**Bare frame for a 300 mm FPV quadcopter**

**Who needs it and why**
- Technical colleges that teach drone flying and repair. Their training authority buys by yearly tender.
- The colleges fit their own motors, propellers, electronics, battery and cameras.
- Students crash. Every piece must be available as a spare and come off without harming its neighbours.

**Must fit**
- Motors up to 28 mm across, with M3 holes on 16 × 19 mm or M2 holes on 12 × 16 mm.
- 127 mm propellers and four small speed controllers.
- A 36 mm square flight controller with M3 holes on 30.5 mm.
- A 19 mm flight camera with a clear view ahead.
- A battery of 105 × 34 × 24 mm and 180 g, changed without tools.
- An 80 g recording camera.

**Targets**
- 300 mm between diagonally opposite rotor centres.
- Propellers at least 15 mm clear of each other and of the body, seen from above.
- Within 280 mm square and 85 mm high without propellers, to fit the colleges' cases.
- No more than 160 g.
- 5 N of thrust at each rotor without damage.
- Level landings at 3 g with a flying mass of 600 g, on grass or hard ground.
- Balance within 10 mm of the rotor centre with battery and recording camera aboard.
- No more than a tenth of the rotor shake reaches the recording camera at hover, about 12,000 rpm.
- A broken arm comes off at the field with hand tools, and the body stays closed.

**Volume, cost and maker**
- 2,000 frames a year.
- A middle-priced product. The price of a spare matters as much as that of the frame.
- The maker is a small model-aircraft parts works. It stocks no carbon-fibre sheet, and it assembles by hand at a bench.

---

I start with the geometry, because the brief nearly fixes it. A 300 mm diagonal on a square gives rotor centres 212 mm apart, 106 mm from the middle each way. Propellers of 127 mm then clear each other by 212 − 127 = 85 mm. Their tips come within 42.5 mm of the centre line, and that decides how wide the body may be.

The loads are small but act far out. Each rotor pulls up with 5 N, so each side lifts with 10 N. A 3 g landing puts 0.6 × 9.81 × 3 = 17.7 N on the undercarriage.

**A long battery through the middle**

The obvious layout is an X of four arms crossing at the centre. It has the shortest load path, but the crossing sits where the battery and flight controller want to be, so the body must be stacked above or below it. I want a straight tunnel instead: flight camera in the nose, controller behind it, battery pushed in from the tail. So I make a narrow box, 41.5 mm wide inside and 44.5 mm outside, and hang a C-shaped arm unit on each side. Each C carries a front and a rear rotor. The price is a longer lever: the rear rotor sits 133 mm behind the middle of the C's root.

The battery bay is 41.5 mm wide and 31 mm high, and the pack slides over the floor up to a stop rod. Two slots in the floor take a strap to hold it. The pack stands out about 33 mm behind the floor. I accept that, since its weight balances the recording camera over the nose: (180 × 57 − 80 × 65.5) / 600 puts the balance about 8 mm aft, and the flight camera and controller draw it forward again. But students crash, and a lithium pack struck on its bare end can catch fire. So the side plates run on nearly 8 mm past that end, where two more rods tie them, one below the pack's way in and one above. A second strap, of 20 mm hook-and-loop tape, is drawn tight round both rods behind the pack, which would otherwise slide out as the tail hits. It comes in the box, opens by hand and, being soft, isn't drawn in the model. Longer plates, rods and strap add 8 g about 108 mm behind the middle, and 8 × 108 / 600 moves the balance 1.4 mm further, to just under 10 mm aft. Plates and strap are to be proved in tail-first drops with a dummy pack.

**Arms in two decks**

A single plate per arm would leave the speed controllers and their leads in the open. I use two plates with a 12 mm gap, joined by eleven posts a side. The controllers lie between them, tied through paired slots. With the posts between them, the decks also work partly as one deep beam.

Carbon-epoxy sheet would be about five times as stiff as phenolic laminate, but the works has none. So all eleven plates are 1.5 mm phenolic. For strength I ignore the help of the slim posts and let each deck carry half. The worst section is the spine beside its rear arrow-shaped opening, where 10 of the 20 mm width remain: 5 × 92.5 / 2 / (10 × 1.5² / 6) = 62 MPa, with some torsion on top. Such sheet breaks above about 100 MPa. One 1.5 mm plate alone would see 123 MPa and fail.

The motor stands on the upper plate. The lower plate is a ring there with a 25 mm bore, through which a key reaches the motor screws. Three posts stand round each pad at 16.5 mm radius, and their screw heads leave 29 mm for a 28 mm motor. The motor pattern turns by a quarter from each pad to the next round the frame, so left and right upper plates differ. The lower plate is one piece, turned over for the other side.

**Holding a C by its root**

A 25 mm aluminium block sits between the decks at the root. Two M2 × 10 screws pass through it and the side plate into two cross rods, which tie left and right together. The lift gives 10 × 84 = 840 N mm at the wall. If the top deck alone acts as the strut, 3.25 mm above the rods, they pull with 840 / 3.25 = 260 N, or 130 N a screw. That is some 63 MPa in an M2 thread, which is easy for steel.

Screws alone would not hold the rotors level. Each 2 mm screw passes a 2.2 mm hole in the block and another in the wall. With the screws 13 mm apart, the unit could tilt by 0.4 / 13, which is 4 mm at the rear pad. So each arm plate has two tabs that enter slots in the side plate. With 0.05 mm of play over 25 mm, the error falls to about 0.3 mm. This asks for a block height of 12 ± 0.03 mm, so that is milled, while its 4.5 mm thickness stays as the bar is drawn.

The floor and three decks use the same tab joint. They are 41.6 mm wide and the eight rods 41.5 mm long, so the rod screws clamp the decks between the walls without a screw in any deck edge.

**Keeping shake out of the picture**

At 12,000 rpm the shake comes at 200 Hz. A mount that rings at 50 Hz passes 1 / (4² − 1), about 7%. With camera and plate at 83 g, that asks for about 2 N/mm from each of four dampers. A solid rubber plug 7.8 mm across and 7.5 mm high, at 1.3 MPa, gives about 8 N/mm. It would ring at 100 Hz and pass a third. So the dampers are hollow, with a wall of 1 mm at the belly, in silicone of 35 Shore A. They button into 6.5 mm holes in the front deck and the camera plate, and the plate may move 3 mm up or down.

**Landing**

Two nylon struts under the floor hold two 3 mm aluminium tubes, 76 mm apart and bent up and inward at the front. With the balance nearly 10 mm aft, the rear strut takes about 13 of the 17.7 N, so each of its knees sees 6.5 × 17.5 = 114 N mm, or 18 MPa in its 2.5 × 6 mm section. The legs taper toward the tube and spring along their length. The eyes are slit and moulded 0.15 mm under the tube, so they grip without a screw. Rubber sleeves against the eyes are the feet, and soft caps close the tube ends.

**Making 2,000 a year**

Nine plate shapes at this volume don't pay for dies, so I have them routed from one sheet thickness, with inside corners that a small cutter can reach. Posts and rods are turned from 6061 and tapped at both ends. Only the small soft or springy pieces get moulds: struts, caps and dampers. Most screws are M2 socket heads, 64 of them alike. Four countersunk ones with lock nuts hold the struts, and M3 comes in only with the controller's nylon spacers.

**Putting it together and taking it apart**

Each arm unit is built on the bench. The left one is pushed into its side plate and screwed to the root rods, then the other six rods go on. Struts and spacers are fitted to the floor while both its faces are free, and the dampers and camera plate to the front deck. Floor and decks stand in their slots while the right side plate is lowered on. The right arm unit and the skids come last. Screws into aluminium get removable thread locker.

To change an arm, a long 1.5 mm key goes between the decks, two screws come out and the unit pulls off sideways. The controller leaves through the nose, once the flight camera and the screws under the floor are out.

**Against the brief**

- Rotor diagonal: met, 300 mm.
- Propeller clearance: met. There are 85 mm between tips, just under 20 mm to the screw heads at the nose and 106 − 24.3 − 63.5 = 18 mm to those at the tail. Skid toes that point up and outward would come within about 10 mm, seen from above, though they lie more than 50 mm below the propellers. So the toes point up and inward, which keeps their height for the grass. Their ends lie 73 mm across and 41 mm along from the rotor centre, and √(73² + 41²) − 63.5 − 1.6 leaves over 18 mm.
- Size: met for the bare frame, 245 × 245 × 74 mm. Motors stand at 65.5 mm, so only those up to 19.5 mm high, shaft included, stay within 85 mm; the colleges must say what stays fitted in their cases.
- Mass: met on paper. I set out for 130 g and the pieces and the tail strap add up to about 147 g, 8 g of it to guard and hold the battery's end; to be weighed.
- Motors, speed controllers, flight controller, battery and both cameras: met. The 12 × 16 mm base uses 3.2 mm holes for two of its M2 screws, which want washers.
- Thrust: not shown yet. The arm plates see 62 MPa of about 100, but torsion, the stress peak at the opening's corners and fatigue come on top. These are to be worked out, and the spine's rear opening narrowed if they use up the margin; then to be tested.
- Landing: met for a level 3 g landing, with 18 MPa at the knee and at worst about 114 / (3.8 × 2.5² / 6) = 29 MPa beside the screw holes; moist nylon yields near 40 MPa. A tilted drop with all 17.7 N on one leg would bring its knee to 50 MPa and the bar beside the screw holes to as much as 78 MPa, so legs and bar must be thicker before that is tested.
- Balance: not shown until all pieces and equipment are weighed and their moments summed, with little to spare. By the estimate above it is 8.4 + 1.4 = 9.8 mm aft, before the flight camera and controller draw it forward, and each 6 g added 100 mm behind the middle moves it 1 mm further. Without the recording camera the long pack makes the frame tail-heavy, so an equal weight must take its place.
- Camera shake: about 7% if the mount rings at 50 Hz as intended; to be tested.
- Field repair: met, two screws a side. One broken arm still costs a plate that spans two rotors, with 13 screws to undo.
- Spares: met, nothing is glued for good.
- Price: not costed, neither the frame nor its spares. Routing, turning and moulds must be priced for 2,000 a year, the arm plates first.

The weakest point is stiffness. I estimate that, even with the posts' full help, a rear pad rises 6.5 mm at full thrust, which the flight controller must cope with; that needs a flight test first, and a wider spine or thicker arm plates if it can't. The ears round the pad screws are also thin, with 0.9 mm of laminate outside each hole, so a hard knock will break them early; they must be made wider before release.

design.py (build123d, millimetres) builds the pieces and their assembly, and ends with product, the parts list, where each made piece names the folder of its shop programs. Its other words: bodies: what moves as one, the first standing still; joins: how the copies of a body hold; joints: a tree, each at 0 in the pose drawn; springs: their two ends; order: each copy with the way it comes from, and how far; show: about six seconds of the product at work; carries: the load of its use; yearly: how many are made in a year; spec: the ratings, loads, sizes and flows of such a product; turn: leaves its place by turning; tools: tool points with their payload; tolerances: datums, sizes and fits that matter, by piece.

FILE: design.py
"""FPV quadcopter frame, 300 mm, with double-deck arms and a damped camera plate.

The kit is the bare airframe: the buyer adds motors, propellers, boards, battery and cameras.
The nose points to -y.
"""
import math

from build123d import *


# Sheet and fasteners
SHEET = 1.5
M2, M2_PITCH, M2_CORE, M2_CLEAR = 2.0, 0.4, 1.6, 2.2
M2_HEAD, M2_HEAD_HIGH, M2_KEY, M2_KEY_DEEP, M2_EDGE = 3.8, 2.0, 1.5, 1.1, 0.2  # ISO 4762
M2_NUT_FLATS, M2_NUT_HIGH, M2_COLLAR, M2_COLLAR_HIGH = 4.0, 1.6, (3.8, 3.2), 0.6  # ISO 10511 pattern, with a nylon insert
M2_MOUTH = 2.3  # countersink of a tapped hole
M2_SUNK_HEAD, M2_SUNK_KEY, M2_SUNK_KEY_DEEP = 4.5, 1.3, 0.75  # ISO 10642
SCREW_LONG, ROOT_SCREW_LONG = 6, 10
STRUT_SCREW_LONG = 8  # leaves 4 mm, so that two threads or more stand out of the lock nut
THREAD_DEEP, CORE_DEEP, DRILL_ANGLE = 5.5, 7, 118
M3, M3_PITCH, M3_CLEAR = 3.0, 0.5, 3.2
M3_HEAD, M3_HEAD_HIGH, M3_CROSS = 5.6, 2.4, (3, 0.7)  # ISO 7045
LEAD_IN = 0.3
CORNER = 1.0  # inside corners of routed plates
STRAP_SLOT = (12, 3)

# Undersides of the plates above the ground
FLOOR_Z = 24
LOWER_Z = 50.5  # lower arm plates and front deck
DECK_GAP = 12
POST_Z = LOWER_Z + SHEET
UPPER_Z = POST_Z + DECK_GAP  # upper arm plates
TOP_Z = 60.5
REAR_Z = 56.5
DAMPER_GAP = 7.5
CAMERA_Z = LOWER_Z + SHEET + DAMPER_GAP

# Fuselage width, and the tabs that key the decks and the arm plates into the side plates
INSIDE = 41.5
OUTSIDE = INSIDE + 2 * SHEET
PINCH = 0.1  # the decks are this much wider than the cross rods are long, so the rods' screws clamp them
DECK_WIDE = INSIDE + PINCH
TAB, TAB_RELIEF = 8, 0.8
TAB_PLAY = 0.05  # over the measured thickness of the sheet
TAB_SLOT = (TAB + 1.1, SHEET + TAB_PLAY)  # its round ends nip the tab's corners, which centres the tab both ways
SET_BACK = 0.2  # tabs and arm plates end short of the faces that are clamped

# Arm plates, drawn for the right side; "reach" is measured along a diagonal from the rotor centre
MOTOR_XY = 106
MOTOR_REACH = math.hypot(MOTOR_XY, MOTOR_XY)
ARM_WIDE, SPINE_X, ELBOW_R = 20, 52, 12
PAD_D, PAD_BLEND, RING_BORE, EAR_R = 33, 10, 25, 2
SHAFT_HOLE = 6.5
MOTOR_ALONG = ((19, M3_CLEAR), (12, M2_CLEAR))  # spacing and hole: the 16 x 19 M3 base of 22xx motors, and the 12 x 16 M2 base of 18xx motors
MOTOR_ACROSS = (16, M3_CLEAR)
PAD_POSTS_R = PAD_D / 2  # their screw heads leave 29 mm for a motor of 28
ARM_POST = (100, 8)  # reach, and offset from the arm's centre line
ELBOW_POST = (61.5, 48)
SPINE_POST = (58.5, 0)
ARROW = ((0, 0), (-6, 5), (-13.5, 5), (-9, 0), (-13.5, -5), (-6, -5))
TIE_BEHIND, TIE_APART = 21.5, 7  # the pair of tie slots that follows each arrow
FRONT_ARROWS, REAR_ARROWS, SPINE_ARROWS = (100.5, 136.5), (72.5, 108.5), (-36.5, 7.5)  # their tips
RING_ROOM = 3.5  # the lower plate's outer arrows stand this much further in, clear of the rings
ROOT_FRONT_Y, ROOT_REAR_Y = -29.5, 1  # where the root tab meets the spine
ROOT_FRONT_R, ROOT_REAR_R = 2.5, 6
LEAD_HOLE, LEAD_HOLE_AT = 6.5, (35, -21.5)

# Root block
BLOCK_Y, BLOCK_LONG, BLOCK_THICK = -27, 25, 4.5
BLOCK_SCREWS_APART = 20
BLOCK_TRUE = 0.03  # plus or minus, on its milled height, which spaces the arm plates' tabs for their slots
BLOCK_RODS_APART = 13  # two tie rods at half height; the top deck above them and the front deck below are the struts
BLOCK_X = (OUTSIDE + BLOCK_THICK) / 2
BLOCK_Z = POST_Z + DECK_GAP / 2
ROOT_SCREWS = [(BLOCK_X, BLOCK_Y + k * BLOCK_SCREWS_APART / 2) for k in (-1, 1)]
ARM_TAB = TAB - CORNER  # each arm plate has one at both ends of the block: the four set the rotor axes and take the pitching moment
ARM_SLOTS = [BLOCK_Y + k * (BLOCK_LONG - TAB) / 2 for k in (-1, 1)]

# Posts and cross rods; grooves and waists have 45 degree flanks
POST_D, WAIST_D, GROOVE_WIDE, GROOVE_DEEP, END_CHAMFER = 3.8, 3.2, 0.8, 0.25, 0.15
POST_WAIST = (1.6, 4)  # from each end
ROD_GROOVES, ROD_WAIST = (2.3, 5.9), 9.3  # from each end
FLOOR_MID = FLOOR_Z + SHEET / 2
NOSE_ROD, TAIL_ROD = (-88.5, FLOOR_MID), (71.5, 71)  # y, z
STOP_ROD = (2.5, 32)  # clamps the middle of the floor, and keeps the battery off the flight controller
HEEL_ROD = (78.5, 23.5)  # under the level of the floor, so that the battery slides in over it
STRAP_RODS = ((114, 22.5), (114, 58.5))  # behind the battery, below and above its way in: they tie the side plates' ends and take a 20 mm strap
BODY_RODS = (NOSE_ROD, STOP_ROD, HEEL_ROD, TAIL_ROD, *STRAP_RODS)
ROOT_RODS = [(BLOCK_Y + k * BLOCK_RODS_APART / 2, BLOCK_Z) for k in (-1, 1)]

# Top and rear deck: rows of vents at (from, to) off a base line, cut to a slanted outer edge
VENT_ROWS = ((7, 14), (16.5, 23.5), (25.5, 31))
VENT_INNER, VENT_OUTER, VENT_SLANT, VENT_LEAST, VENT_R = 2.6, 19.6, 0.5, 2.5, 1.2
TOP_Y, TOP_LONG, TOP_VENT_BASE, TOP_TABS = -21, 29.5, -3, (-28, -14)
REAR_Y, REAR_LONG, REAR_TABS = 27.5, 72, (-0.5, 27.5, 55.5)
REAR_HOLE, REAR_HOLE_X = 9.5, 9.2
REAR_STRAP_AT, REAR_PIN_AT = (16.5, 52.5), (16.5, 7.5)
SMALL_HOLE = 2.2

# Camera plate, dampers and front deck
CAMERA_Y = -65.5
DAMPERS_APART = (31, 32)
DAMPER_HOLE = 6.5
LOBE_R, CAMERA_SIDE = 5, 41
NOTCH_X, NOTCH_MOUTH, NOTCH_FLOOR = 17.5, 16.5, 12.5
CAMERA_HOLE, CAMERA_SLOT, CAMERA_SLOT_R = 9.5, (13, 3.5), 11
FLANGE_D, FLANGE_HIGH = 9.5, 1.2
SHOULDER_D, SHOULDER_HIGH, DAMPER_WAIST_D, BELLY_D = 9, 0.9, 7.8, 10
DAMPER_BORE = 4.4
BELLY_BORE = 8  # at 35 Shore A the mount rings near 50 Hz, well under the rotors
DAMPER_NECK_D, DAMPER_GROOVE = 6.9, 1.2  # both are squeezed by the plate
FRONT_FROM = -87.5
FRONT_TO = -15
FRONT_TABS = (-79, -56)
FRONT_HOLE_Y = -32

# Floor: flight camera in the nose, then the flight controller, then the battery bay, 41.5 x 31 and open at the tail,
# which takes a three-cell 2200 mAh pack of 105 x 34 x 24. A pack of 75 mm may ride on the rear deck instead.
# The controller comes out through the nose, on its spacers, once the camera and the screws under the floor are out.
FLOOR_FROM = -86
FLOOR_TO = 76
FLOOR_TABS = (-77, -54, -19, 10, 38, 68)
PIVOT_Y, PIVOT_APART, ARC_R, ARC_HALF, ARC_WIDE = -77.5, 25, 9, 22, 3  # bracket of a 19 mm micro camera; the nose is 25 high
NOSE_SLOT, NOSE_SLOT_X, NOSE_SLOT_YS = (11, 3.2), 11.3, (PIVOT_Y, -61)
NOSE_HOLE, NOSE_HOLE_AT = 5.8, (12.8, -69)
NOSE_WINDOW = ((4, -46.2, 1.5), (15, -46.2, CORNER), (4, -59.5, 1.5))
BOARD_Y, BOARD_HOLES = -18.5, 30.5  # flight controller pattern, 30.5 mm square, M3; its front screws' heads clear the skid strut
FLOOR_WINDOW, FLOOR_WINDOW_R = 20, 4
FLOOR_VENT = ((VENT_INNER, 46), (11, 46), (8, 53), (VENT_INNER, 53))
BATTERY_SLOT, BATTERY_SLOT_AT = (22, 3), (16, 53)  # for a 20 mm strap
GATE_HOLE = 4  # over each skid strut: room for the stub of its gate, so that the bar lies flat
SPACER_FLATS, SPACER_HIGH, SPACER_SCREW_LONG = 5.5, 10, 6

# Skids
SLEEVE_D, SLEEVE_BORE, SLEEVE_LONG = 6.5, 2.5, 5.5  # rubber feet, stretched over the tube against the eyes
SKID_Z, TRACK = SLEEVE_D / 2, 76
STRUT_YS = (-40, 27)
TUBE_D = 3
TUBE_WALL = 0.5
TUBE_REAR_Y, TUBE_BEND_Y = 46.5, -50
TUBE_BEND, TUBE_BEND_R, TUBE_TOE, TOE_IN = 30, 12, 10, 45  # the toes lean inward, clear of the propellers seen from above
CAP_D, CAP_RIM = 3.2, 0.5
CAP_STEM_D, CAP_STEM_LONG, CAP_BARB_D, CAP_BARBS = 1.6, 4, 2.2, (1.8, 3)  # the stem stands clear of the tube's bore
CAP_BARB_LAND = 0.1  # thin, so that the barbs fold back beside the stem
CAP_SEAT_D, CAP_SEAT_LONG = 2.1, 0.6  # centres the dome in the bore, while the barbs hold
EYE_D, EYE_LONG, EYE_DRAFT = 5, 8, 1
EYE_BORE, EYE_SLIT = TUBE_D - 0.15, 1  # slit underneath, the eye is a spring clip: the tube slides at about 30 N
EYE_TRUE = 0.05  # plus or minus, on the bore as moulded
KNEE_X, KNEE_R = 20.5, 3
BAR_THICK, BAR_WIDE = 2.5, 6
ANKLE_THICK, ANKLE_WIDE = 1.8, 4  # the legs taper from the bar to the eyes, and so spring along their whole length
STRUT_SCREW_X = 17  # the heads are sunk, since the battery lies on the rear pair

# Side plate: corners as (y, z, radius); the rim stands this far round slots and rod screws
RIM, ROD_RIM = 2.5, 3
KEEL_Z, NOSE_TOP_Z, HUMP_Z, BACK_Z = FLOOR_MID - ROD_RIM, POST_Z + SHEET, UPPER_Z + SHEET + RIM, REAR_Z + SHEET + RIM
SIDE_TOP = ((48, BACK_Z, 25), (-1, BACK_Z, 8), (-11, HUMP_Z, 4), (-42.5, HUMP_Z, 2.5), (-47, NOSE_TOP_Z, 3), (-88, NOSE_TOP_Z, 2.5))
SIDE_FRONT = ((-88, 48, 4), (-81, 41, 8), (-81, 32, 8))  # hollowed for the flight camera's view
SIDE_REAR = ((STRAP_RODS[1][0] + ROD_RIM, STRAP_RODS[1][1] + ROD_RIM, ROD_RIM), (80, STRAP_RODS[1][1] + ROD_RIM, 8))  # runs on past the battery's end
STRUT_NOTCH = BAR_WIDE + 2 * CORNER + 0.4
SIDE_WINDOW_R = 3
SIDE_WINDOWS = (
    ((-75, 29), (-57, 29), (-47, 46), (-75, 46)),
    ((-50, 29), (-3, 29), (-17, 46), (-40, 46)),
    ((10, 29), (21, 29), (34, 52), (-8, 52)),
    ((28, 29), (61, 29), (61, 52), (41, 52)),
    ((67, 29), (111, 26), (111, 55), (67, 55)),
)
SIDE_SLOTS = [(y, z + SHEET / 2) for z, tabs in ((FLOOR_Z, FLOOR_TABS), (LOWER_Z, FRONT_TABS), (REAR_Z, REAR_TABS), (TOP_Z, TOP_TABS), (LOWER_Z, ARM_SLOTS), (UPPER_Z, ARM_SLOTS))
              for y in tabs]

# How far the camera plate can move on its dampers, in mm and degrees
CAMERA_TRAVEL, CAMERA_ROCK = 3, 8


def on_arm(reach, offset, end):
    """A point of the right arm plate; end is -1 for the front arm and 1 for the rear, offset counts away from the middle of the C."""
    return (reach - offset) / math.sqrt(2), end * (reach + offset) / math.sqrt(2)


def pad_posts(end):
    return [(MOTOR_XY + PAD_POSTS_R * math.cos(math.radians(a)), end * (MOTOR_XY + PAD_POSTS_R * math.sin(math.radians(a)))) for a in (45, 165, 285)]


EARS = [p for end in (-1, 1) for p in (*pad_posts(end), (ELBOW_POST[0], end * ELBOW_POST[1]))]
POSTS = [*EARS, on_arm(*ARM_POST, -1), on_arm(*ARM_POST, 1), SPINE_POST]


def both_sides(x, y):
    return (x, y), (-x, y)


def rounded(corners):
    """A polygon of (x, y, radius) corners, facing up."""
    if sum(a[0] * b[1] - b[0] * a[1] for a, b in zip(corners, (*corners[1:], corners[0]))) < 0:
        corners = corners[::-1]
    with BuildSketch() as shape:
        Polygon(*[c[:2] for c in corners], align=None)
        for x, y, radius in corners:
            if radius:
                fillet(shape.vertices().sort_by_distance((x, y, 0))[0], radius)
    return shape.sketch


def with_mirror(sketch):
    with BuildSketch() as pair:
        add(sketch)
        mirror(about=Plane.YZ)
    return pair.sketch


def arm_outline():
    half = ARM_WIDE / 2
    inner, outer, slant = SPINE_X - half, SPINE_X + half, half * math.sqrt(2)
    wall, block_front, block_rear = OUTSIDE / 2, BLOCK_Y - BLOCK_LONG / 2, BLOCK_Y + BLOCK_LONG / 2
    tip = INSIDE / 2 + SET_BACK
    front_tab, rear_tab = ([(wall + SET_BACK, edge + way * ARM_TAB, CORNER), (tip, edge + way * ARM_TAB, 0), (tip, edge + way * LEAD_IN, 0), (tip + LEAD_IN, edge, 0)]
                           for edge, way in ((block_front, 1), (block_rear, -1)))
    strip = rounded([
        *front_tab, (wall + BLOCK_THICK, block_front, 0), (inner, ROOT_FRONT_Y, ROOT_FRONT_R), (inner, -inner - slant, ELBOW_R),
        (*on_arm(MOTOR_REACH, half, -1), 0), (*on_arm(MOTOR_REACH, -half, -1), 0), (outer, slant - outer, 0),
        (outer, outer - slant, 0), (*on_arm(MOTOR_REACH, -half, 1), 0), (*on_arm(MOTOR_REACH, half, 1), 0),
        (inner, inner + slant, ELBOW_R), (inner, ROOT_REAR_Y, ROOT_REAR_R), (wall + BLOCK_THICK, block_rear, CORNER), *rear_tab[::-1]])
    pads = [(MOTOR_XY, -MOTOR_XY), (MOTOR_XY, MOTOR_XY)]

    def on_circles(shape, centres, radius):
        """The corners where circles meet the rest of the outline."""
        return [v for v in shape.vertices() if any(abs(math.dist((v.X, v.Y), c) - radius) < 1e-4 and abs(v.Y - c[1]) > 1e-4 for c in centres)]

    with BuildSketch() as outline:
        add(strip)
        with Locations(*pads):
            Circle(PAD_D / 2)
        fillet(on_circles(outline, pads, PAD_D / 2), PAD_BLEND)
        with Locations(*EARS):
            Circle(EAR_R)
        fillet(on_circles(outline, EARS, EAR_R), CORNER)
    return outline.sketch


def arm_sketch(room=0):
    """What the upper and the lower arm plate share. All arrows point along the strip toward the nose."""
    arrow = rounded([(x, y, CORNER) for x, y in ARROW])
    places = [Location(on_arm(reach, 0, -1), -45) for reach in (FRONT_ARROWS[0], FRONT_ARROWS[1] - room)]
    places += [Location((SPINE_X, y), -90) for y in SPINE_ARROWS]
    places += [Location(on_arm(reach, 0, 1), -135) for reach in (REAR_ARROWS[0], REAR_ARROWS[1] - room)]
    outline = arm_outline()
    with BuildSketch() as arm:
        add(outline)
        with Locations(*places):
            add(arrow, mode=Mode.SUBTRACT)
            with Locations((-TIE_BEHIND, TIE_APART / 2), (-TIE_BEHIND, -TIE_APART / 2)):
                SlotOverall(*STRAP_SLOT, mode=Mode.SUBTRACT)
        with Locations(*POSTS, *ROOT_SCREWS):
            Circle(M2_CLEAR / 2, mode=Mode.SUBTRACT)
    return arm.sketch


def upper_arm_plate(side):
    """The motor pattern turns by a quarter from pad to pad, so the two sides differ."""
    arm = arm_sketch()
    with BuildPart() as plate:
        extrude(arm if side > 0 else mirror(arm, Plane.YZ, mode=Mode.PRIVATE), SHEET, dir=(0, 0, 1))
        with BuildSketch():
            with Locations((side * LEAD_HOLE_AT[0], LEAD_HOLE_AT[1])):
                Circle(LEAD_HOLE / 2)
            with Locations(*[Location((side * MOTOR_XY, end * MOTOR_XY), 0 if side == end else 90) for end in (-1, 1)]):
                Circle(SHAFT_HOLE / 2)
                for apart, hole in MOTOR_ALONG:
                    with GridLocations(apart, 0, 2, 1):
                        Circle(hole / 2)
                with GridLocations(0, MOTOR_ACROSS[0], 1, 2):
                    Circle(MOTOR_ACROSS[1] / 2)
        extrude(amount=SHEET, mode=Mode.SUBTRACT)
    return plate.part


def make_right_upper_arm_plate():
    return upper_arm_plate(1)


def make_left_upper_arm_plate():
    return upper_arm_plate(-1)


def make_lower_arm_plate():
    arm = arm_sketch(RING_ROOM)
    with BuildPart() as plate:
        extrude(arm, SHEET)
        with Locations((MOTOR_XY, -MOTOR_XY), (MOTOR_XY, MOTOR_XY)):
            Hole(RING_BORE / 2)
    return plate.part


def deck_blank(front, rear, tabs):
    """A plate between the side plates, with tabs that reach into them; each tab has a relief at its root and a lead-in at its tip."""
    with BuildSketch() as blank:
        with Locations((0, (front + rear) / 2)):
            Rectangle(DECK_WIDE, rear - front)
        with Locations(*[(0, y) for y in tabs]):
            Rectangle(OUTSIDE - 2 * SET_BACK, TAB)
            with GridLocations(DECK_WIDE, TAB + 2 * TAB_RELIEF, 2, 2):
                Circle(TAB_RELIEF, mode=Mode.SUBTRACT)
        corners = blank.vertices().group_by(Axis.X)
        chamfer(corners[0] + corners[-1], LEAD_IN)
    return blank.sketch


def vents(base, way):
    """Three pairs of vents that shorten from the base line toward +y or -y."""
    edge = lambda y: max(VENT_OUTER - VENT_SLANT * y, VENT_INNER + VENT_LEAST)
    rows = [rounded([(x, base + way * y, VENT_R) for x, y in ((VENT_INNER, near), (edge(near), near), (edge(far), far), (VENT_INNER, far))]) for near, far in VENT_ROWS]
    with BuildSketch() as half:
        add(rows)
    return with_mirror(half.sketch)


def make_top_deck():
    blank, holes = deck_blank(TOP_Y - TOP_LONG / 2, TOP_Y + TOP_LONG / 2, TOP_TABS), vents(TOP_VENT_BASE, -1)
    with BuildPart() as deck:
        with BuildSketch():
            add(blank)
            add(holes, mode=Mode.SUBTRACT)
        extrude(amount=SHEET)
    return deck.part


def make_rear_deck():
    blank, holes = deck_blank(REAR_Y - REAR_LONG / 2, REAR_Y + REAR_LONG / 2, REAR_TABS), [vents(REAR_Y, way) for way in (-1, 1)]
    with BuildPart() as deck:
        with BuildSketch():
            add(blank)
            add(holes, mode=Mode.SUBTRACT)
            with Locations(*both_sides(*REAR_STRAP_AT)):
                SlotOverall(*STRAP_SLOT, rotation=90, mode=Mode.SUBTRACT)
        extrude(amount=SHEET)
        with Locations(*both_sides(REAR_HOLE_X, REAR_Y)):
            Hole(REAR_HOLE / 2)
        with Locations(*both_sides(*REAR_PIN_AT)):
            Hole(SMALL_HOLE / 2)
    return deck.part


def camera_holes():
    """Lead hole, four strap slots and the four damper seats, alike in the camera plate and the deck under it."""
    with BuildSketch() as holes:
        Circle(CAMERA_HOLE / 2)
        with PolarLocations(CAMERA_SLOT_R, 4):
            SlotOverall(*CAMERA_SLOT, rotation=90)
        with GridLocations(*DAMPERS_APART, 2, 2):
            Circle(DAMPER_HOLE / 2)
    return holes.sketch


def damper_seats(plate):
    """The edges that would cut into the dampers if they were left sharp."""
    return [e for e in plate.edges().filter_by(GeomType.CIRCLE) if abs(e.radius - DAMPER_HOLE / 2) < 1e-4]


def make_front_deck():
    blank, holes = deck_blank(FRONT_FROM, FRONT_TO, FRONT_TABS), camera_holes()
    with BuildPart() as deck:
        with BuildSketch():
            add(blank)
            with Locations((0, CAMERA_Y)):
                add(holes, mode=Mode.SUBTRACT)
            with Locations((0, FRONT_HOLE_Y)):
                Circle(CAMERA_HOLE / 2, mode=Mode.SUBTRACT)
                with GridLocations(2 * CAMERA_SLOT_R, 0, 2, 1):
                    SlotOverall(*CAMERA_SLOT, rotation=90, mode=Mode.SUBTRACT)
        extrude(amount=SHEET)
        chamfer(damper_seats(deck), LEAD_IN)
    return deck.part


def make_camera_plate():
    edge, lobe_x, lobe_y = CAMERA_SIDE / 2, DAMPERS_APART[0] / 2, DAMPERS_APART[1] / 2
    notches = with_mirror(rounded([(edge, -NOTCH_MOUTH / 2, 0), (edge, NOTCH_MOUTH / 2, 0), (NOTCH_X, NOTCH_FLOOR / 2, CORNER), (NOTCH_X, -NOTCH_FLOOR / 2, CORNER)]))
    holes = camera_holes()
    with BuildPart() as plate:
        with BuildSketch() as outline:
            Rectangle(CAMERA_SIDE, 2 * lobe_y)
            Rectangle(2 * lobe_x, CAMERA_SIDE)
            with GridLocations(*DAMPERS_APART, 2, 2):
                Circle(LOBE_R)
            fillet([v for v in outline.vertices() if abs(abs(v.Y) - edge) < 1e-4], LOBE_R)
            add(notches, mode=Mode.SUBTRACT)
            add(holes, mode=Mode.SUBTRACT)
        extrude(amount=SHEET)
        chamfer(damper_seats(plate), LEAD_IN)
    return plate.part


def make_floor_plate():
    blank = deck_blank(FLOOR_FROM, FLOOR_TO, FLOOR_TABS)
    windows = [with_mirror(rounded(NOSE_WINDOW)), with_mirror(rounded([(x, y, VENT_R) for x, y in FLOOR_VENT]))]
    with BuildPart() as floor:
        with BuildSketch():
            add(blank)
            add(windows, mode=Mode.SUBTRACT)
            with Locations(*[p for y in NOSE_SLOT_YS for p in both_sides(NOSE_SLOT_X, y)]):
                SlotOverall(*NOSE_SLOT, mode=Mode.SUBTRACT)
            with BuildLine(mode=Mode.PRIVATE) as swing:
                CenterArc((0, PIVOT_Y), ARC_R, 90 - ARC_HALF, 2 * ARC_HALF)
            SlotArc(swing.edge(), ARC_WIDE, mode=Mode.SUBTRACT)
            with Locations((0, BOARD_Y)):
                RectangleRounded(FLOOR_WINDOW, FLOOR_WINDOW, FLOOR_WINDOW_R, mode=Mode.SUBTRACT)
            with Locations(*both_sides(*BATTERY_SLOT_AT)):
                SlotOverall(*BATTERY_SLOT, rotation=90, mode=Mode.SUBTRACT)
        extrude(amount=SHEET)
        with Locations(*both_sides(*NOSE_HOLE_AT)):
            Hole(NOSE_HOLE / 2)
        with Locations((0, PIVOT_Y), (0, PIVOT_Y + PIVOT_APART)):
            Hole(SMALL_HOLE / 2)
        with Locations(*[(x, y, SHEET) for x, y in STRUT_PLACES]):
            CounterSinkHole(M2_CLEAR / 2, M2_SUNK_HEAD / 2, counter_sink_angle=90)
        with Locations(*[(0, y) for y in STRUT_YS]):
            Hole(GATE_HOLE / 2)
        with Locations(*BOARD_PLACES):
            Hole(M3_CLEAR / 2)
    return floor.part


def round_rod(before, rod, after):
    """The corner, between two neighbours, whose rounding is centred on a rod."""
    def normal(point, way):
        turn = math.atan2(point[1] - rod[1], point[0] - rod[0]) + way * math.acos(ROD_RIM / math.dist(point[:2], rod))
        return Vector(math.cos(turn), math.sin(turn))
    a, b = normal(before, 1), normal(after, -1)
    corner = Vector(*rod) + (a + b) * (ROD_RIM / (1 + a.dot(b)))
    return corner.X, corner.Y, ROD_RIM


def make_side_plate():
    """Drawn flat: x runs toward the tail and y upward."""
    keel = [p for y in STRUT_YS for p in ((y - STRUT_NOTCH / 2, KEEL_Z, CORNER), (y - STRUT_NOTCH / 2, FLOOR_Z, CORNER), (y + STRUT_NOTCH / 2, FLOOR_Z, CORNER), (y + STRUT_NOTCH / 2, KEEL_Z, CORNER))]
    outline = rounded([*keel, round_rod(keel[-1], STRAP_RODS[0], SIDE_REAR[0]), *SIDE_REAR, round_rod(SIDE_REAR[-1], TAIL_ROD, SIDE_TOP[0]),
                       *SIDE_TOP, *SIDE_FRONT, round_rod(SIDE_FRONT[-1], NOSE_ROD, keel[0])])
    windows = [rounded([(y, z, SIDE_WINDOW_R) for y, z in window]) for window in SIDE_WINDOWS]
    with BuildPart() as plate:
        with BuildSketch():
            add(outline)
            add(windows, mode=Mode.SUBTRACT)
        extrude(amount=SHEET)
        with BuildSketch():
            with Locations(*SIDE_SLOTS):
                SlotOverall(*TAB_SLOT)
        extrude(amount=SHEET, mode=Mode.SUBTRACT)
        chamfer(plate.edges(Select.LAST).filter_by(Axis.Z, reverse=True), LEAD_IN)
        with Locations(*BODY_RODS, *ROOT_RODS):
            Hole(M2_CLEAR / 2)
    return plate.part


def groove(z):
    r, half = POST_D / 2, GROOVE_WIDE / 2
    return [(r, z - half), (r - GROOVE_DEEP, z - half + GROOVE_DEEP), (r - GROOVE_DEEP, z + half - GROOVE_DEEP), (r, z + half)]


def waist(start, end):
    r, deep = POST_D / 2, (POST_D - WAIST_D) / 2
    return [(r, start), (r - deep, start + deep), (r - deep, end - deep), (r, end)]


def turned_outside(length, features):
    """(radius, z) from one end face to the other."""
    r = POST_D / 2
    return [(r - END_CHAMFER, 0), (r, END_CHAMFER), *features, (r, length - END_CHAMFER), (r - END_CHAMFER, length)]


POST_OUTSIDE = turned_outside(DECK_GAP, [*waist(*POST_WAIST), *groove(DECK_GAP / 2), *waist(DECK_GAP - POST_WAIST[1], DECK_GAP - POST_WAIST[0])])
ROD_OUTSIDE = turned_outside(INSIDE, [*(p for z in ROD_GROOVES for p in groove(z)), *waist(ROD_WAIST, INSIDE - ROD_WAIST), *(p for z in ROD_GROOVES[::-1] for p in groove(INSIDE - z))])
MOUTH = [(M2_MOUTH / 2, 0), (M2 / 2, (M2_MOUTH - M2) / 2)]


def make_arm_post():
    """Tapped M2 from both ends."""
    with BuildPart() as post:
        with BuildSketch(Plane.XZ):
            Polygon(*POST_OUTSIDE, *[(r, DECK_GAP - z) for r, z in MOUTH], *MOUTH[::-1], align=None)
        revolve(axis=Axis.Z)
    return post.part


def make_cross_rod():
    """Tapped M2 in both ends."""
    point = M2_CORE / 2 / math.tan(math.radians(DRILL_ANGLE / 2))
    hole = [*MOUTH, (M2 / 2, THREAD_DEEP), (M2_CORE / 2, THREAD_DEEP), (M2_CORE / 2, CORE_DEEP), (0, CORE_DEEP + point)]
    with BuildPart() as rod:
        with BuildSketch(Plane.XZ):
            Polygon(*ROD_OUTSIDE, *[(r, INSIDE - z) for r, z in hole], *hole[::-1], align=None)
        revolve(axis=Axis.Z)
    return rod.part


def make_root_block():
    """Two holes tapped M2 from both edges for the arm plates, and two clearance holes across for the root rods' screws."""
    with BuildPart() as block:
        Box(BLOCK_THICK, BLOCK_LONG, DECK_GAP)
        for face in (Plane.XY.offset(DECK_GAP / 2), Plane((0, 0, -DECK_GAP / 2), x_dir=(1, 0, 0), z_dir=(0, 0, -1))):
            with Locations(face), GridLocations(0, BLOCK_SCREWS_APART, 1, 2):
                CounterSinkHole(M2 / 2, M2_MOUTH / 2, DECK_GAP, 90)
        with Locations(Plane.YZ), GridLocations(BLOCK_RODS_APART, 0, 2, 1):
            Hole(M2_CLEAR / 2)
    return block.part


def damper_section(hollow=True):
    """Half section; z = 0 is the middle of the belly."""
    seat = DAMPER_GAP / 2
    top, neck = seat + SHEET + FLANGE_HIGH, seat - SHOULDER_HIGH
    with BuildSketch(Plane.XZ) as section:
        with BuildLine():
            ThreePointArc((DAMPER_WAIST_D / 2, -neck), (BELLY_D / 2, 0), (DAMPER_WAIST_D / 2, neck))
            if hollow:
                ThreePointArc((DAMPER_BORE / 2, -neck), (BELLY_BORE / 2, 0), (DAMPER_BORE / 2, neck))
            inside = [(DAMPER_BORE / 2, top), (DAMPER_BORE / 2, neck)] if hollow else [(0, top), (0, 0)]
            end = [(DAMPER_WAIST_D / 2, neck), (SHOULDER_D / 2, neck + SHOULDER_HIGH / 3), (SHOULDER_D / 2, seat), (DAMPER_NECK_D / 2, seat),
                   (DAMPER_NECK_D / 2, seat + DAMPER_GROOVE), (FLANGE_D / 2, seat + DAMPER_GROOVE), (FLANGE_D / 2, top), *inside]
            Polyline(*end)
            Polyline(*[(r, -z) for r, z in end])
        make_face()
        fillet([v for v in section.vertices() if abs(v.X - FLANGE_D / 2) < 1e-4 and abs(abs(v.Y) - top) < 1e-4], FLANGE_HIGH / 3)
    return section.sketch


def make_damper():
    section = damper_section()
    with BuildPart() as damper:
        revolve(section, Axis.Z)
    return damper.part


def make_skid_strut():
    """Its top, which lies under the floor, is z = 0."""
    eye, drop = TRACK / 2, FLOOR_Z - SKID_Z
    lean = math.atan2(drop - BAR_THICK / 2, eye - KNEE_X)
    mitre, out, up = BAR_THICK / 2 * math.tan(lean / 2), ANKLE_THICK / 2 * math.sin(lean), ANKLE_THICK / 2 * math.cos(lean)
    half = [(KNEE_X - mitre, -BAR_THICK, CORNER), (eye - out, -drop - up, 0), (eye + out, -drop + up, 0), (KNEE_X + mitre, 0, KNEE_R)]
    bow = Plane.XZ * rounded([*half, *[(-x, z, r) for x, z, r in half[::-1]]])
    flank = [(ANKLE_WIDE / 2, -drop - up), (BAR_WIDE / 2, -BAR_THICK), (BAR_WIDE / 2, 0)]
    with BuildPart() as strut:
        extrude(bow, BAR_WIDE / 2, both=True)
        with BuildSketch(Plane.YZ):
            Polygon(*flank, *[(-y, z) for y, z in flank[::-1]], align=None)
        extrude(amount=TRACK, both=True, mode=Mode.INTERSECT)
        with BuildSketch(Plane.XZ):
            with Locations(*both_sides(eye, -drop)):
                Circle(EYE_D / 2)
        extrude(amount=EYE_LONG / 2, both=True, taper=EYE_DRAFT)
        with Locations(Plane.XZ), Locations(*both_sides(eye, -drop)):
            Hole(EYE_BORE / 2)
        chamfer([e for e in strut.edges().filter_by(GeomType.CIRCLE) if abs(e.radius - EYE_BORE / 2) < 1e-4], LEAD_IN)
        with Locations(*[(x, 0, z) for x, z in both_sides(eye, -drop)]):
            Box(EYE_SLIT, EYE_LONG, EYE_D, align=(Align.CENTER, Align.CENTER, Align.MAX), mode=Mode.SUBTRACT)
        with Locations(*both_sides(STRUT_SCREW_X, 0)):
            Hole(M2_CLEAR / 2, 2 * BAR_THICK)
    return strut.part


TUBE_STRAIGHT = TUBE_REAR_Y - TUBE_BEND_Y
TOE_WAY = Vector(0, -math.cos(math.radians(TUBE_BEND)), math.sin(math.radians(TUBE_BEND)))
TOE_FROM = Vector(0, -TUBE_BEND_R * TOE_WAY.Z, TUBE_BEND_R * (1 + TOE_WAY.Y))
TOE_END = TOE_FROM + TOE_WAY * TUBE_TOE


def make_skid_tube():
    """The origin is where the bend starts."""
    with BuildPart() as tube:
        with BuildLine() as path:
            Line((0, TUBE_STRAIGHT, 0), (0, 0, 0))
            TangentArc((0, 0, 0), TOE_FROM, tangent=(0, -1, 0))
            Line(TOE_FROM, TOE_END)
        with BuildSketch(Plane.XZ.offset(-TUBE_STRAIGHT)):
            Circle(TUBE_D / 2)
            Circle(TUBE_D / 2 - TUBE_WALL, mode=Mode.SUBTRACT)
        sweep(path=path.line)
    return tube.part


def make_skid_sleeve():
    with BuildPart() as sleeve:
        Cylinder(SLEEVE_D / 2, SLEEVE_LONG)
        Hole(SLEEVE_BORE / 2)
    return sleeve.part


def make_skid_cap():
    """z = 0 bears on the tube's end."""
    r, stem, barb, seat = CAP_D / 2, CAP_STEM_D / 2, CAP_BARB_D / 2, CAP_SEAT_D / 2
    barbs = [p for z in CAP_BARBS[::-1] for p in ((stem, -z - CAP_BARB_LAND - LEAD_IN), (barb, -z - CAP_BARB_LAND), (barb, -z), (stem, CAP_BARB_LAND - z))]
    collar = [(stem, -CAP_SEAT_LONG - LEAD_IN), (seat, -CAP_SEAT_LONG), (seat, 0)]
    with BuildPart() as cap:
        with BuildSketch(Plane.XZ):
            with BuildLine():
                Polyline((0, CAP_RIM + r), (0, -CAP_STEM_LONG), (stem - LEAD_IN, -CAP_STEM_LONG), *barbs, *collar, (r, 0), (r, CAP_RIM))
                CenterArc((0, CAP_RIM), r, 0, 90)
            make_face()
        revolve(axis=Axis.Z)
    return cap.part


def socket_screw(length):
    with BuildPart() as screw:
        Cylinder(M2_HEAD / 2, M2_HEAD_HIGH, align=(Align.CENTER, Align.CENTER, Align.MIN))
        Cylinder(M2 / 2, length, align=(Align.CENTER, Align.CENTER, Align.MAX))
        rims = screw.edges().filter_by(GeomType.CIRCLE).sort_by(Axis.Z)
        chamfer([rims[0], rims[-1]], M2_EDGE)
        with BuildSketch(Plane.XY.offset(M2_HEAD_HIGH)):
            RegularPolygon(M2_KEY / 2, 6, major_radius=False)
        extrude(amount=-M2_KEY_DEEP, mode=Mode.SUBTRACT)
    return screw.part


def make_frame_screw():
    return socket_screw(SCREW_LONG)


def make_root_screw():
    return socket_screw(ROOT_SCREW_LONG)


def make_strut_screw():
    """z = 0 is the top of the head."""
    r, head = M2 / 2, M2_SUNK_HEAD / 2
    with BuildPart() as screw:
        with BuildSketch(Plane.XZ):
            Polygon((0, 0), (0, -STRUT_SCREW_LONG), (r - M2_EDGE, -STRUT_SCREW_LONG), (r, M2_EDGE - STRUT_SCREW_LONG), (r, r - head), (head, 0), align=None)
        revolve(axis=Axis.Z)
        with BuildSketch():
            RegularPolygon(M2_SUNK_KEY / 2, 6, major_radius=False)
        extrude(amount=-M2_SUNK_KEY_DEEP, mode=Mode.SUBTRACT)
    return screw.part


def hexagon(flats, high, thread):
    with BuildPart() as body:
        with BuildSketch():
            RegularPolygon(flats / 2, 6, major_radius=False, rotation=90)
        extrude(amount=high)
        Hole(thread / 2)
    return body.part


def make_strut_nut():
    body = hexagon(M2_NUT_FLATS, M2_NUT_HIGH, M2)
    with BuildPart() as nut:
        add(body)
        with Locations((0, 0, M2_NUT_HIGH)):
            Cone(M2_COLLAR[0] / 2, M2_COLLAR[1] / 2, M2_COLLAR_HIGH, align=(Align.CENTER, Align.CENTER, Align.MIN))
        Hole(M2 / 2)
    return nut.part


def make_board_spacer():
    return hexagon(SPACER_FLATS, SPACER_HIGH, M3)


def make_spacer_screw():
    with BuildPart() as screw:
        Cylinder(M3_HEAD / 2, M3_HEAD_HIGH, align=(Align.CENTER, Align.CENTER, Align.MIN))
        fillet(screw.edges().sort_by(Axis.Z)[-1], M3_HEAD_HIGH / 2)
        Cylinder(M3 / 2, SPACER_SCREW_LONG, align=(Align.CENTER, Align.CENTER, Align.MAX))
        with BuildSketch(Plane.XY.offset(M3_HEAD_HIGH)):
            Rectangle(*M3_CROSS)
            Rectangle(*M3_CROSS, rotation=90)
        extrude(amount=-M3_HEAD_HIGH / 2, mode=Mode.SUBTRACT)
    return screw.part


def facing(at, way):
    """Puts a piece's origin at a point and its z axis along a way."""
    return Plane(origin=at, z_dir=way).location


def skid_place(side):
    return Location((side * TRACK / 2, TUBE_BEND_Y, SKID_Z), (0, -side * TOE_IN, 0))


SIDES = (-1, 1)
UP, DOWN = (0, 0, 1), (0, 0, -1)
POST_PLACES = [(side * x, y) for side in SIDES for x, y in POSTS]
ROOT_PLACES = [(side * x, y) for side in SIDES for x, y in ROOT_SCREWS]
STRUT_PLACES = [(side * STRUT_SCREW_X, y) for y in STRUT_YS for side in SIDES]
BOARD_PLACES = [(side * BOARD_HOLES / 2, BOARD_Y + end * BOARD_HOLES / 2) for end in SIDES for side in SIDES]
DAMPER_PLACES = [(side * DAMPERS_APART[0] / 2, CAMERA_Y + end * DAMPERS_APART[1] / 2) for end in SIDES for side in SIDES]
SLEEVE_YS = (STRUT_YS[0] - (EYE_LONG + SLEEVE_LONG) / 2, STRUT_YS[1] + (EYE_LONG + SLEEVE_LONG) / 2)

if __name__ == "__main__":
    lower_arm_plate, side_plate, post, rod, block = make_lower_arm_plate(), make_side_plate(), make_arm_post(), make_cross_rod(), make_root_block()
    damper, strut, tube, sleeve, cap = make_damper(), make_skid_strut(), make_skid_tube(), make_skid_sleeve(), make_skid_cap()
    screw, root_screw, strut_screw, nut = make_frame_screw(), make_root_screw(), make_strut_screw(), make_strut_nut()
    spacer, spacer_screw = make_board_spacer(), make_spacer_screw()
    assembly = Compound(children=[
        Location((0, 0, FLOOR_Z)) * make_floor_plate(),  # Floor plate-1
        Plane.YZ.offset(-OUTSIDE / 2).location * side_plate,  # Side plate-1
        Plane.YZ.offset(INSIDE / 2).location * side_plate,  # Side plate-2
        Location((0, 0, LOWER_Z)) * make_front_deck(),  # Front deck-1
        Location((0, 0, REAR_Z)) * make_rear_deck(),  # Rear deck-1
        Location((0, 0, TOP_Z)) * make_top_deck(),  # Top deck-1
        *[facing((-INSIDE / 2, y, z), (1, 0, 0)) * rod for y, z in (*BODY_RODS, *ROOT_RODS)],  # Cross rod
        *[Location((side * BLOCK_X, BLOCK_Y, BLOCK_Z)) * block for side in SIDES],  # Root block
        Location((0, 0, POST_Z), (0, 180, 0)) * lower_arm_plate,  # Lower arm plate-1
        Location((0, 0, LOWER_Z)) * lower_arm_plate,  # Lower arm plate-2
        Location((0, 0, UPPER_Z)) * make_left_upper_arm_plate(),  # Left upper arm plate-1
        Location((0, 0, UPPER_Z)) * make_right_upper_arm_plate(),  # Right upper arm plate-1
        *[Location((x, y, POST_Z)) * post for x, y in POST_PLACES],  # Arm post
        Location((0, CAMERA_Y, CAMERA_Z)) * make_camera_plate(),  # Camera plate-1
        *[Location((x, y, CAMERA_Z - DAMPER_GAP / 2)) * damper for x, y in DAMPER_PLACES],  # Damper
        *[Location((0, y, FLOOR_Z)) * strut for y in STRUT_YS],  # Skid strut
        *[skid_place(side) * tube for side in SIDES],  # Skid tube
        *[facing((side * TRACK / 2, y, SKID_Z), (0, 1, 0)) * sleeve for y in SLEEVE_YS for side in SIDES],  # Skid sleeve
        *[skid_place(side) * facing(*end) * cap for end in ((TOE_END, TOE_WAY), ((0, TUBE_STRAIGHT, 0), (0, 1, 0))) for side in SIDES],  # Skid cap
        *[facing((x, y, LOWER_Z), DOWN) * screw for x, y in (*POST_PLACES, *ROOT_PLACES)],  # Lower arm screw
        *[facing((x, y, UPPER_Z + SHEET), UP) * screw for x, y in (*POST_PLACES, *ROOT_PLACES)],  # Upper arm screw
        *[facing((side * OUTSIDE / 2, y, z), (side, 0, 0)) * screw for side in SIDES for y, z in BODY_RODS],  # Rod screw
        *[facing((side * (BLOCK_X + BLOCK_THICK / 2), y, z), (side, 0, 0)) * root_screw for side in SIDES for y, z in ROOT_RODS],  # Root screw
        *[Location((x, y, FLOOR_Z + SHEET)) * strut_screw for x, y in STRUT_PLACES],  # Strut screw
        *[Location((x, y, FLOOR_Z - BAR_THICK), (180, 0, 0)) * nut for x, y in STRUT_PLACES],  # Strut nut
        *[Location((x, y, FLOOR_Z + SHEET)) * spacer for x, y in BOARD_PLACES],  # Board spacer
        *[facing((x, y, FLOOR_Z), DOWN) * spacer_screw for x, y in BOARD_PLACES],  # Spacer screw
    ])


def copies(name, first, last=None):
    return [f"{name}-{k}" for k in range(first, (last or first) + 1)]


def put(names, way, travel):
    return {"put": names, "from": list(way), "travel": travel}


def carbon(folder):
    return {"folder": folder, "material": "phenolic laminate", "finish": "#1e1d20 plastic"}


def aluminium(folder, *threads):
    return {"folder": folder, "material": "aluminium 6061-T6", "finish": "aluminium",
            "threads": [{"male": False, "d": M2, "pitch": M2_PITCH, "from": a, "to": b} for a, b in threads]}


def arm_steps(k):
    """An arm unit is built on the bench, then its four tabs are pushed into the side plate; k is 0 on the left and 1 on the right."""
    posts = (k * len(POSTS) + 1, (k + 1) * len(POSTS))
    root = (len(POST_PLACES) + 2 * k + 1, len(POST_PLACES) + 2 * k + 2)
    return [
        {"group": f"arm unit {k + 1}", "steps": [
            {"put": copies("Lower arm plate", k + 1)},
            put(copies("Arm post", *posts) + copies("Root block", k + 1), UP, 15),
            put(copies("Lower arm screw", *posts) + copies("Lower arm screw", *root), DOWN, 10),
            put([UPPER_PLATES[k]], UP, 15),
            put(copies("Upper arm screw", *posts) + copies("Upper arm screw", *root), UP, 10)]},
        put([f"@arm unit {k + 1}"], (SIDES[k], 0, 0), 40)]


LEFT, RIGHT, FORE, AFT = (-1, 0, 0), (1, 0, 0), (0, -1, 0), (0, 1, 0)
# Every screw that goes into a post, rod or block takes a drop of removable thread locker, which has no join here
BLACK_SCREW = {"bought": f"ISO4762 M2x{SCREW_LONG}", "finish": "blackened steel"}
CAMERA_CENTRE = [0, CAMERA_Y, CAMERA_Z]
UPPER_PLATES = ("Left upper arm plate-1", "Right upper arm plate-1")
ROTOR_THRUST, CAMERA_KG, BATTERY_KG = 5, 0.08, 0.18  # 2204 motors with 5 inch propellers on three cells
FLYING_KG, LANDING_G = 0.6, 3

product = {
    "name": "FPV quadcopter frame, 300 mm, with double-deck arms",
    "yearly": 2000,
    "pieces": {
        "Floor plate": carbon("floor_plate"),
        "Side plate": carbon("side_plate"),
        "Front deck": carbon("front_deck"),
        "Rear deck": carbon("rear_deck"),
        "Top deck": carbon("top_deck"),
        "Lower arm plate": carbon("lower_arm_plate"),
        "Left upper arm plate": carbon("left_upper_arm_plate"),
        "Right upper arm plate": carbon("right_upper_arm_plate"),
        "Camera plate": carbon("camera_plate"),
        "Arm post": aluminium("arm_post", ([0, 0, 0], [0, 0, DECK_GAP])),
        "Cross rod": aluminium("cross_rod", ([0, 0, 0], [0, 0, THREAD_DEEP]), ([0, 0, INSIDE], [0, 0, INSIDE - THREAD_DEEP])),
        "Root block": aluminium("root_block", *[([0, k * BLOCK_SCREWS_APART / 2, DECK_GAP / 2], [0, k * BLOCK_SCREWS_APART / 2, -DECK_GAP / 2]) for k in SIDES]),
        "Damper": {"folder": "damper", "material": "silicone", "finish": "black rubber"},
        "Skid strut": {"folder": "skid_strut", "material": "PA6", "finish": "black plastic"},
        "Skid tube": {"folder": "skid_tube", "material": "aluminium 6061-T6", "finish": "black anodised"},
        "Skid sleeve": {"folder": "skid_sleeve", "material": "rubber EPDM", "finish": "black rubber"},
        "Skid cap": {"folder": "skid_cap", "material": "TPE", "finish": "black plastic"},
        "Lower arm screw": BLACK_SCREW,
        "Upper arm screw": BLACK_SCREW,
        "Rod screw": BLACK_SCREW,
        "Strut screw": {"bought": f"ISO10642 M2x{STRUT_SCREW_LONG}", "finish": "blackened steel"},
        "Root screw": {"bought": f"ISO4762 M2x{ROOT_SCREW_LONG}", "finish": "blackened steel"},
        "Strut nut": {"bought": "ISO10511 M2", "finish": "blackened steel"},
        "Board spacer": {"bought": f"nylon hexagon standoff M3 x {SPACER_HIGH}, female-female", "material": "PA6", "finish": "black plastic", "grams": 0.4,
                         "threads": [{"male": False, "d": M3, "pitch": M3_PITCH, "from": [0, 0, 0], "to": [0, 0, SPACER_HIGH]}]},
        "Spacer screw": {"bought": f"ISO7045 M3x{SPACER_SCREW_LONG}", "finish": "blackened steel"},
    },
    "tolerances": {"Root block": {"general": "ISO 2768-mK", "datums": [[0, 0, -DECK_GAP / 2], [BLOCK_THICK / 2, 0, 0], [0, -BLOCK_LONG / 2, 0]],
                                  "features": [{"at": [0, 0, DECK_GAP / 2], "place": BLOCK_TRUE}]},
                   "Skid strut": {"features": [{"at": [x, 0, z], "d": EYE_BORE, "size": [-EYE_TRUE, EYE_TRUE]} for x, z in both_sides(TRACK / 2, SKID_Z - FLOOR_Z)]}},
    "bodies": {"frame": ["Floor plate-1"], "camera mount": ["Camera plate-1"]},
    "joins": [
        # Each damper grips the camera plate too and travels with it, without sliding; a join can't span two bodies, so that end stands under springs
        *[[damper_copy, "Front deck-1", "snap"] for damper_copy in copies("Damper", 1, 4)],
        *[[f"Skid tube-{k}", strut_copy, "press"] for k in (1, 2) for strut_copy in copies("Skid strut", 1, 2)],
        *[[f"{piece}-{k}", f"Skid tube-{2 - k % 2}", "press"] for piece in ("Skid sleeve", "Skid cap") for k in (1, 2, 3, 4)],
    ],
    # The kit has no drives, boards, supply or cables. The rotor axes come with the buyer's motors: upright through the four pads.
    # What moves is the camera plate, on its four dampers, with no guide or hard stop to pass vibration on.
    # The rubber gives every way, and the ranges are what it bears; only heave and pitch are listed
    "joints": [{"name": "camera", "type": "turn-slide", "on": "frame", "moves": "camera mount", "at": CAMERA_CENTRE, "axis": [0, 0, 1], "about": [1, 0, 0],
                "range": {"slide": [-CAMERA_TRAVEL, CAMERA_TRAVEL], "turn": [-CAMERA_ROCK, CAMERA_ROCK]}}],
    "springs": [{"copy": f"Damper-{k}", "from": ["frame", [x, y, POST_Z]], "to": ["camera mount", [x, y, CAMERA_Z]]} for k, (x, y) in enumerate(DAMPER_PLACES, 1)],
    "tools": [{"on": "Camera plate-1", "at": [0, CAMERA_Y, CAMERA_Z + SHEET], "payload_kg": CAMERA_KG}],
    "carries": [{"on": ["Camera plate-1"], "newtons": round(9.81 * CAMERA_KG, 1)},
                *[{"on": [deck], "newtons": round(9.81 * BATTERY_KG, 1)} for deck in ("Floor plate-1", "Rear deck-1")]],
    # The box is built lying on its left side: each rod is screwed fast as it is set in, and the decks stand square on their shoulders, held by their tabs.
    "order": [
        {"put": ["Side plate-1"]},
        *arm_steps(0),
        *[step for k in range(1, len(ROOT_RODS) + 1) for step in (put(copies("Cross rod", len(BODY_RODS) + k), RIGHT, 10), put(copies("Root screw", k), LEFT, 50))],
        *[step for k in range(1, len(BODY_RODS) + 1) for step in (put(copies("Cross rod", k), RIGHT, 10), put(copies("Rod screw", k), LEFT, 10))],
        {"group": "floor", "steps": [
            {"put": ["Floor plate-1"]},
            put(copies("Skid strut", 1, 2), DOWN, 30),
            put(copies("Strut screw", 1, 4), UP, 10),
            put(copies("Strut nut", 1, 4), DOWN, 10),
            put(copies("Board spacer", 1, 4), UP, 15),
            put(copies("Spacer screw", 1, 4), DOWN, 10)]},
        put(["@floor"], RIGHT, 70),
        {"group": "damped deck", "steps": [{"put": ["Front deck-1"]}, put(copies("Damper", 1, 4), UP, 15), put(["Camera plate-1"], UP, 15)]},
        put(["@damped deck"], RIGHT, 50),
        put(["Rear deck-1"], RIGHT, 50),
        put(["Top deck-1"], RIGHT, 50),
        put(["Side plate-2"], RIGHT, 40),
        put(copies("Rod screw", len(BODY_RODS) + 1, 2 * len(BODY_RODS)), RIGHT, 10),
        *arm_steps(1),
        put(copies("Root screw", len(ROOT_RODS) + 1, 2 * len(ROOT_RODS)), RIGHT, 50),
        *[step for k in (1, 2) for step in (
            {"group": f"skid {k}", "steps": [{"put": [f"Skid tube-{k}"]}, put([f"Skid sleeve-{k}"], AFT, TUBE_STRAIGHT + 5),
                                             put([f"Skid cap-{k}"], TOE_WAY.rotate(Axis.Y, -SIDES[k - 1] * TOE_IN), 10)]},
            put([f"@skid {k}"], FORE, TUBE_STRAIGHT + 5))],
        put(copies("Skid sleeve", 3, 4), AFT, 25),
        put(copies("Skid cap", 3, 4), AFT, 10),
    ],
    "show": [
        {"move": {"camera.slide": -CAMERA_TRAVEL}, "seconds": 0.8},
        {"move": {"camera.slide": CAMERA_TRAVEL}, "seconds": 1},
        {"move": {"camera.slide": 0}, "seconds": 0.7},
        {"move": {"camera.turn": CAMERA_ROCK}, "seconds": 1},
        {"move": {"camera.turn": -CAMERA_ROCK}, "seconds": 1.5},
        {"move": {"camera.turn": 0}, "seconds": 1},
    ],
    "spec": {"grams": 145, "size": [2 * MOTOR_XY + PAD_D, 2 * MOTOR_XY + PAD_D, None], "mates": [["Floor plate-1", f"holes {BOARD_HOLES}"]],
             "loads": [*[{"on": plate, "newtons": ROTOR_THRUST, "way": UP, "at": [side * MOTOR_XY, end * MOTOR_XY, UPPER_Z + SHEET]}
                         for side, plate in zip(SIDES, UPPER_PLATES) for end in SIDES],
                       *[{"on": strut_copy, "newtons": round(9.81 * FLYING_KG * LANDING_G / 2, 1), "way": DOWN, "at": [0, y, FLOOR_Z]}
                         for strut_copy, y in zip(copies("Skid strut", 1, 2), STRUT_YS)]]},
}
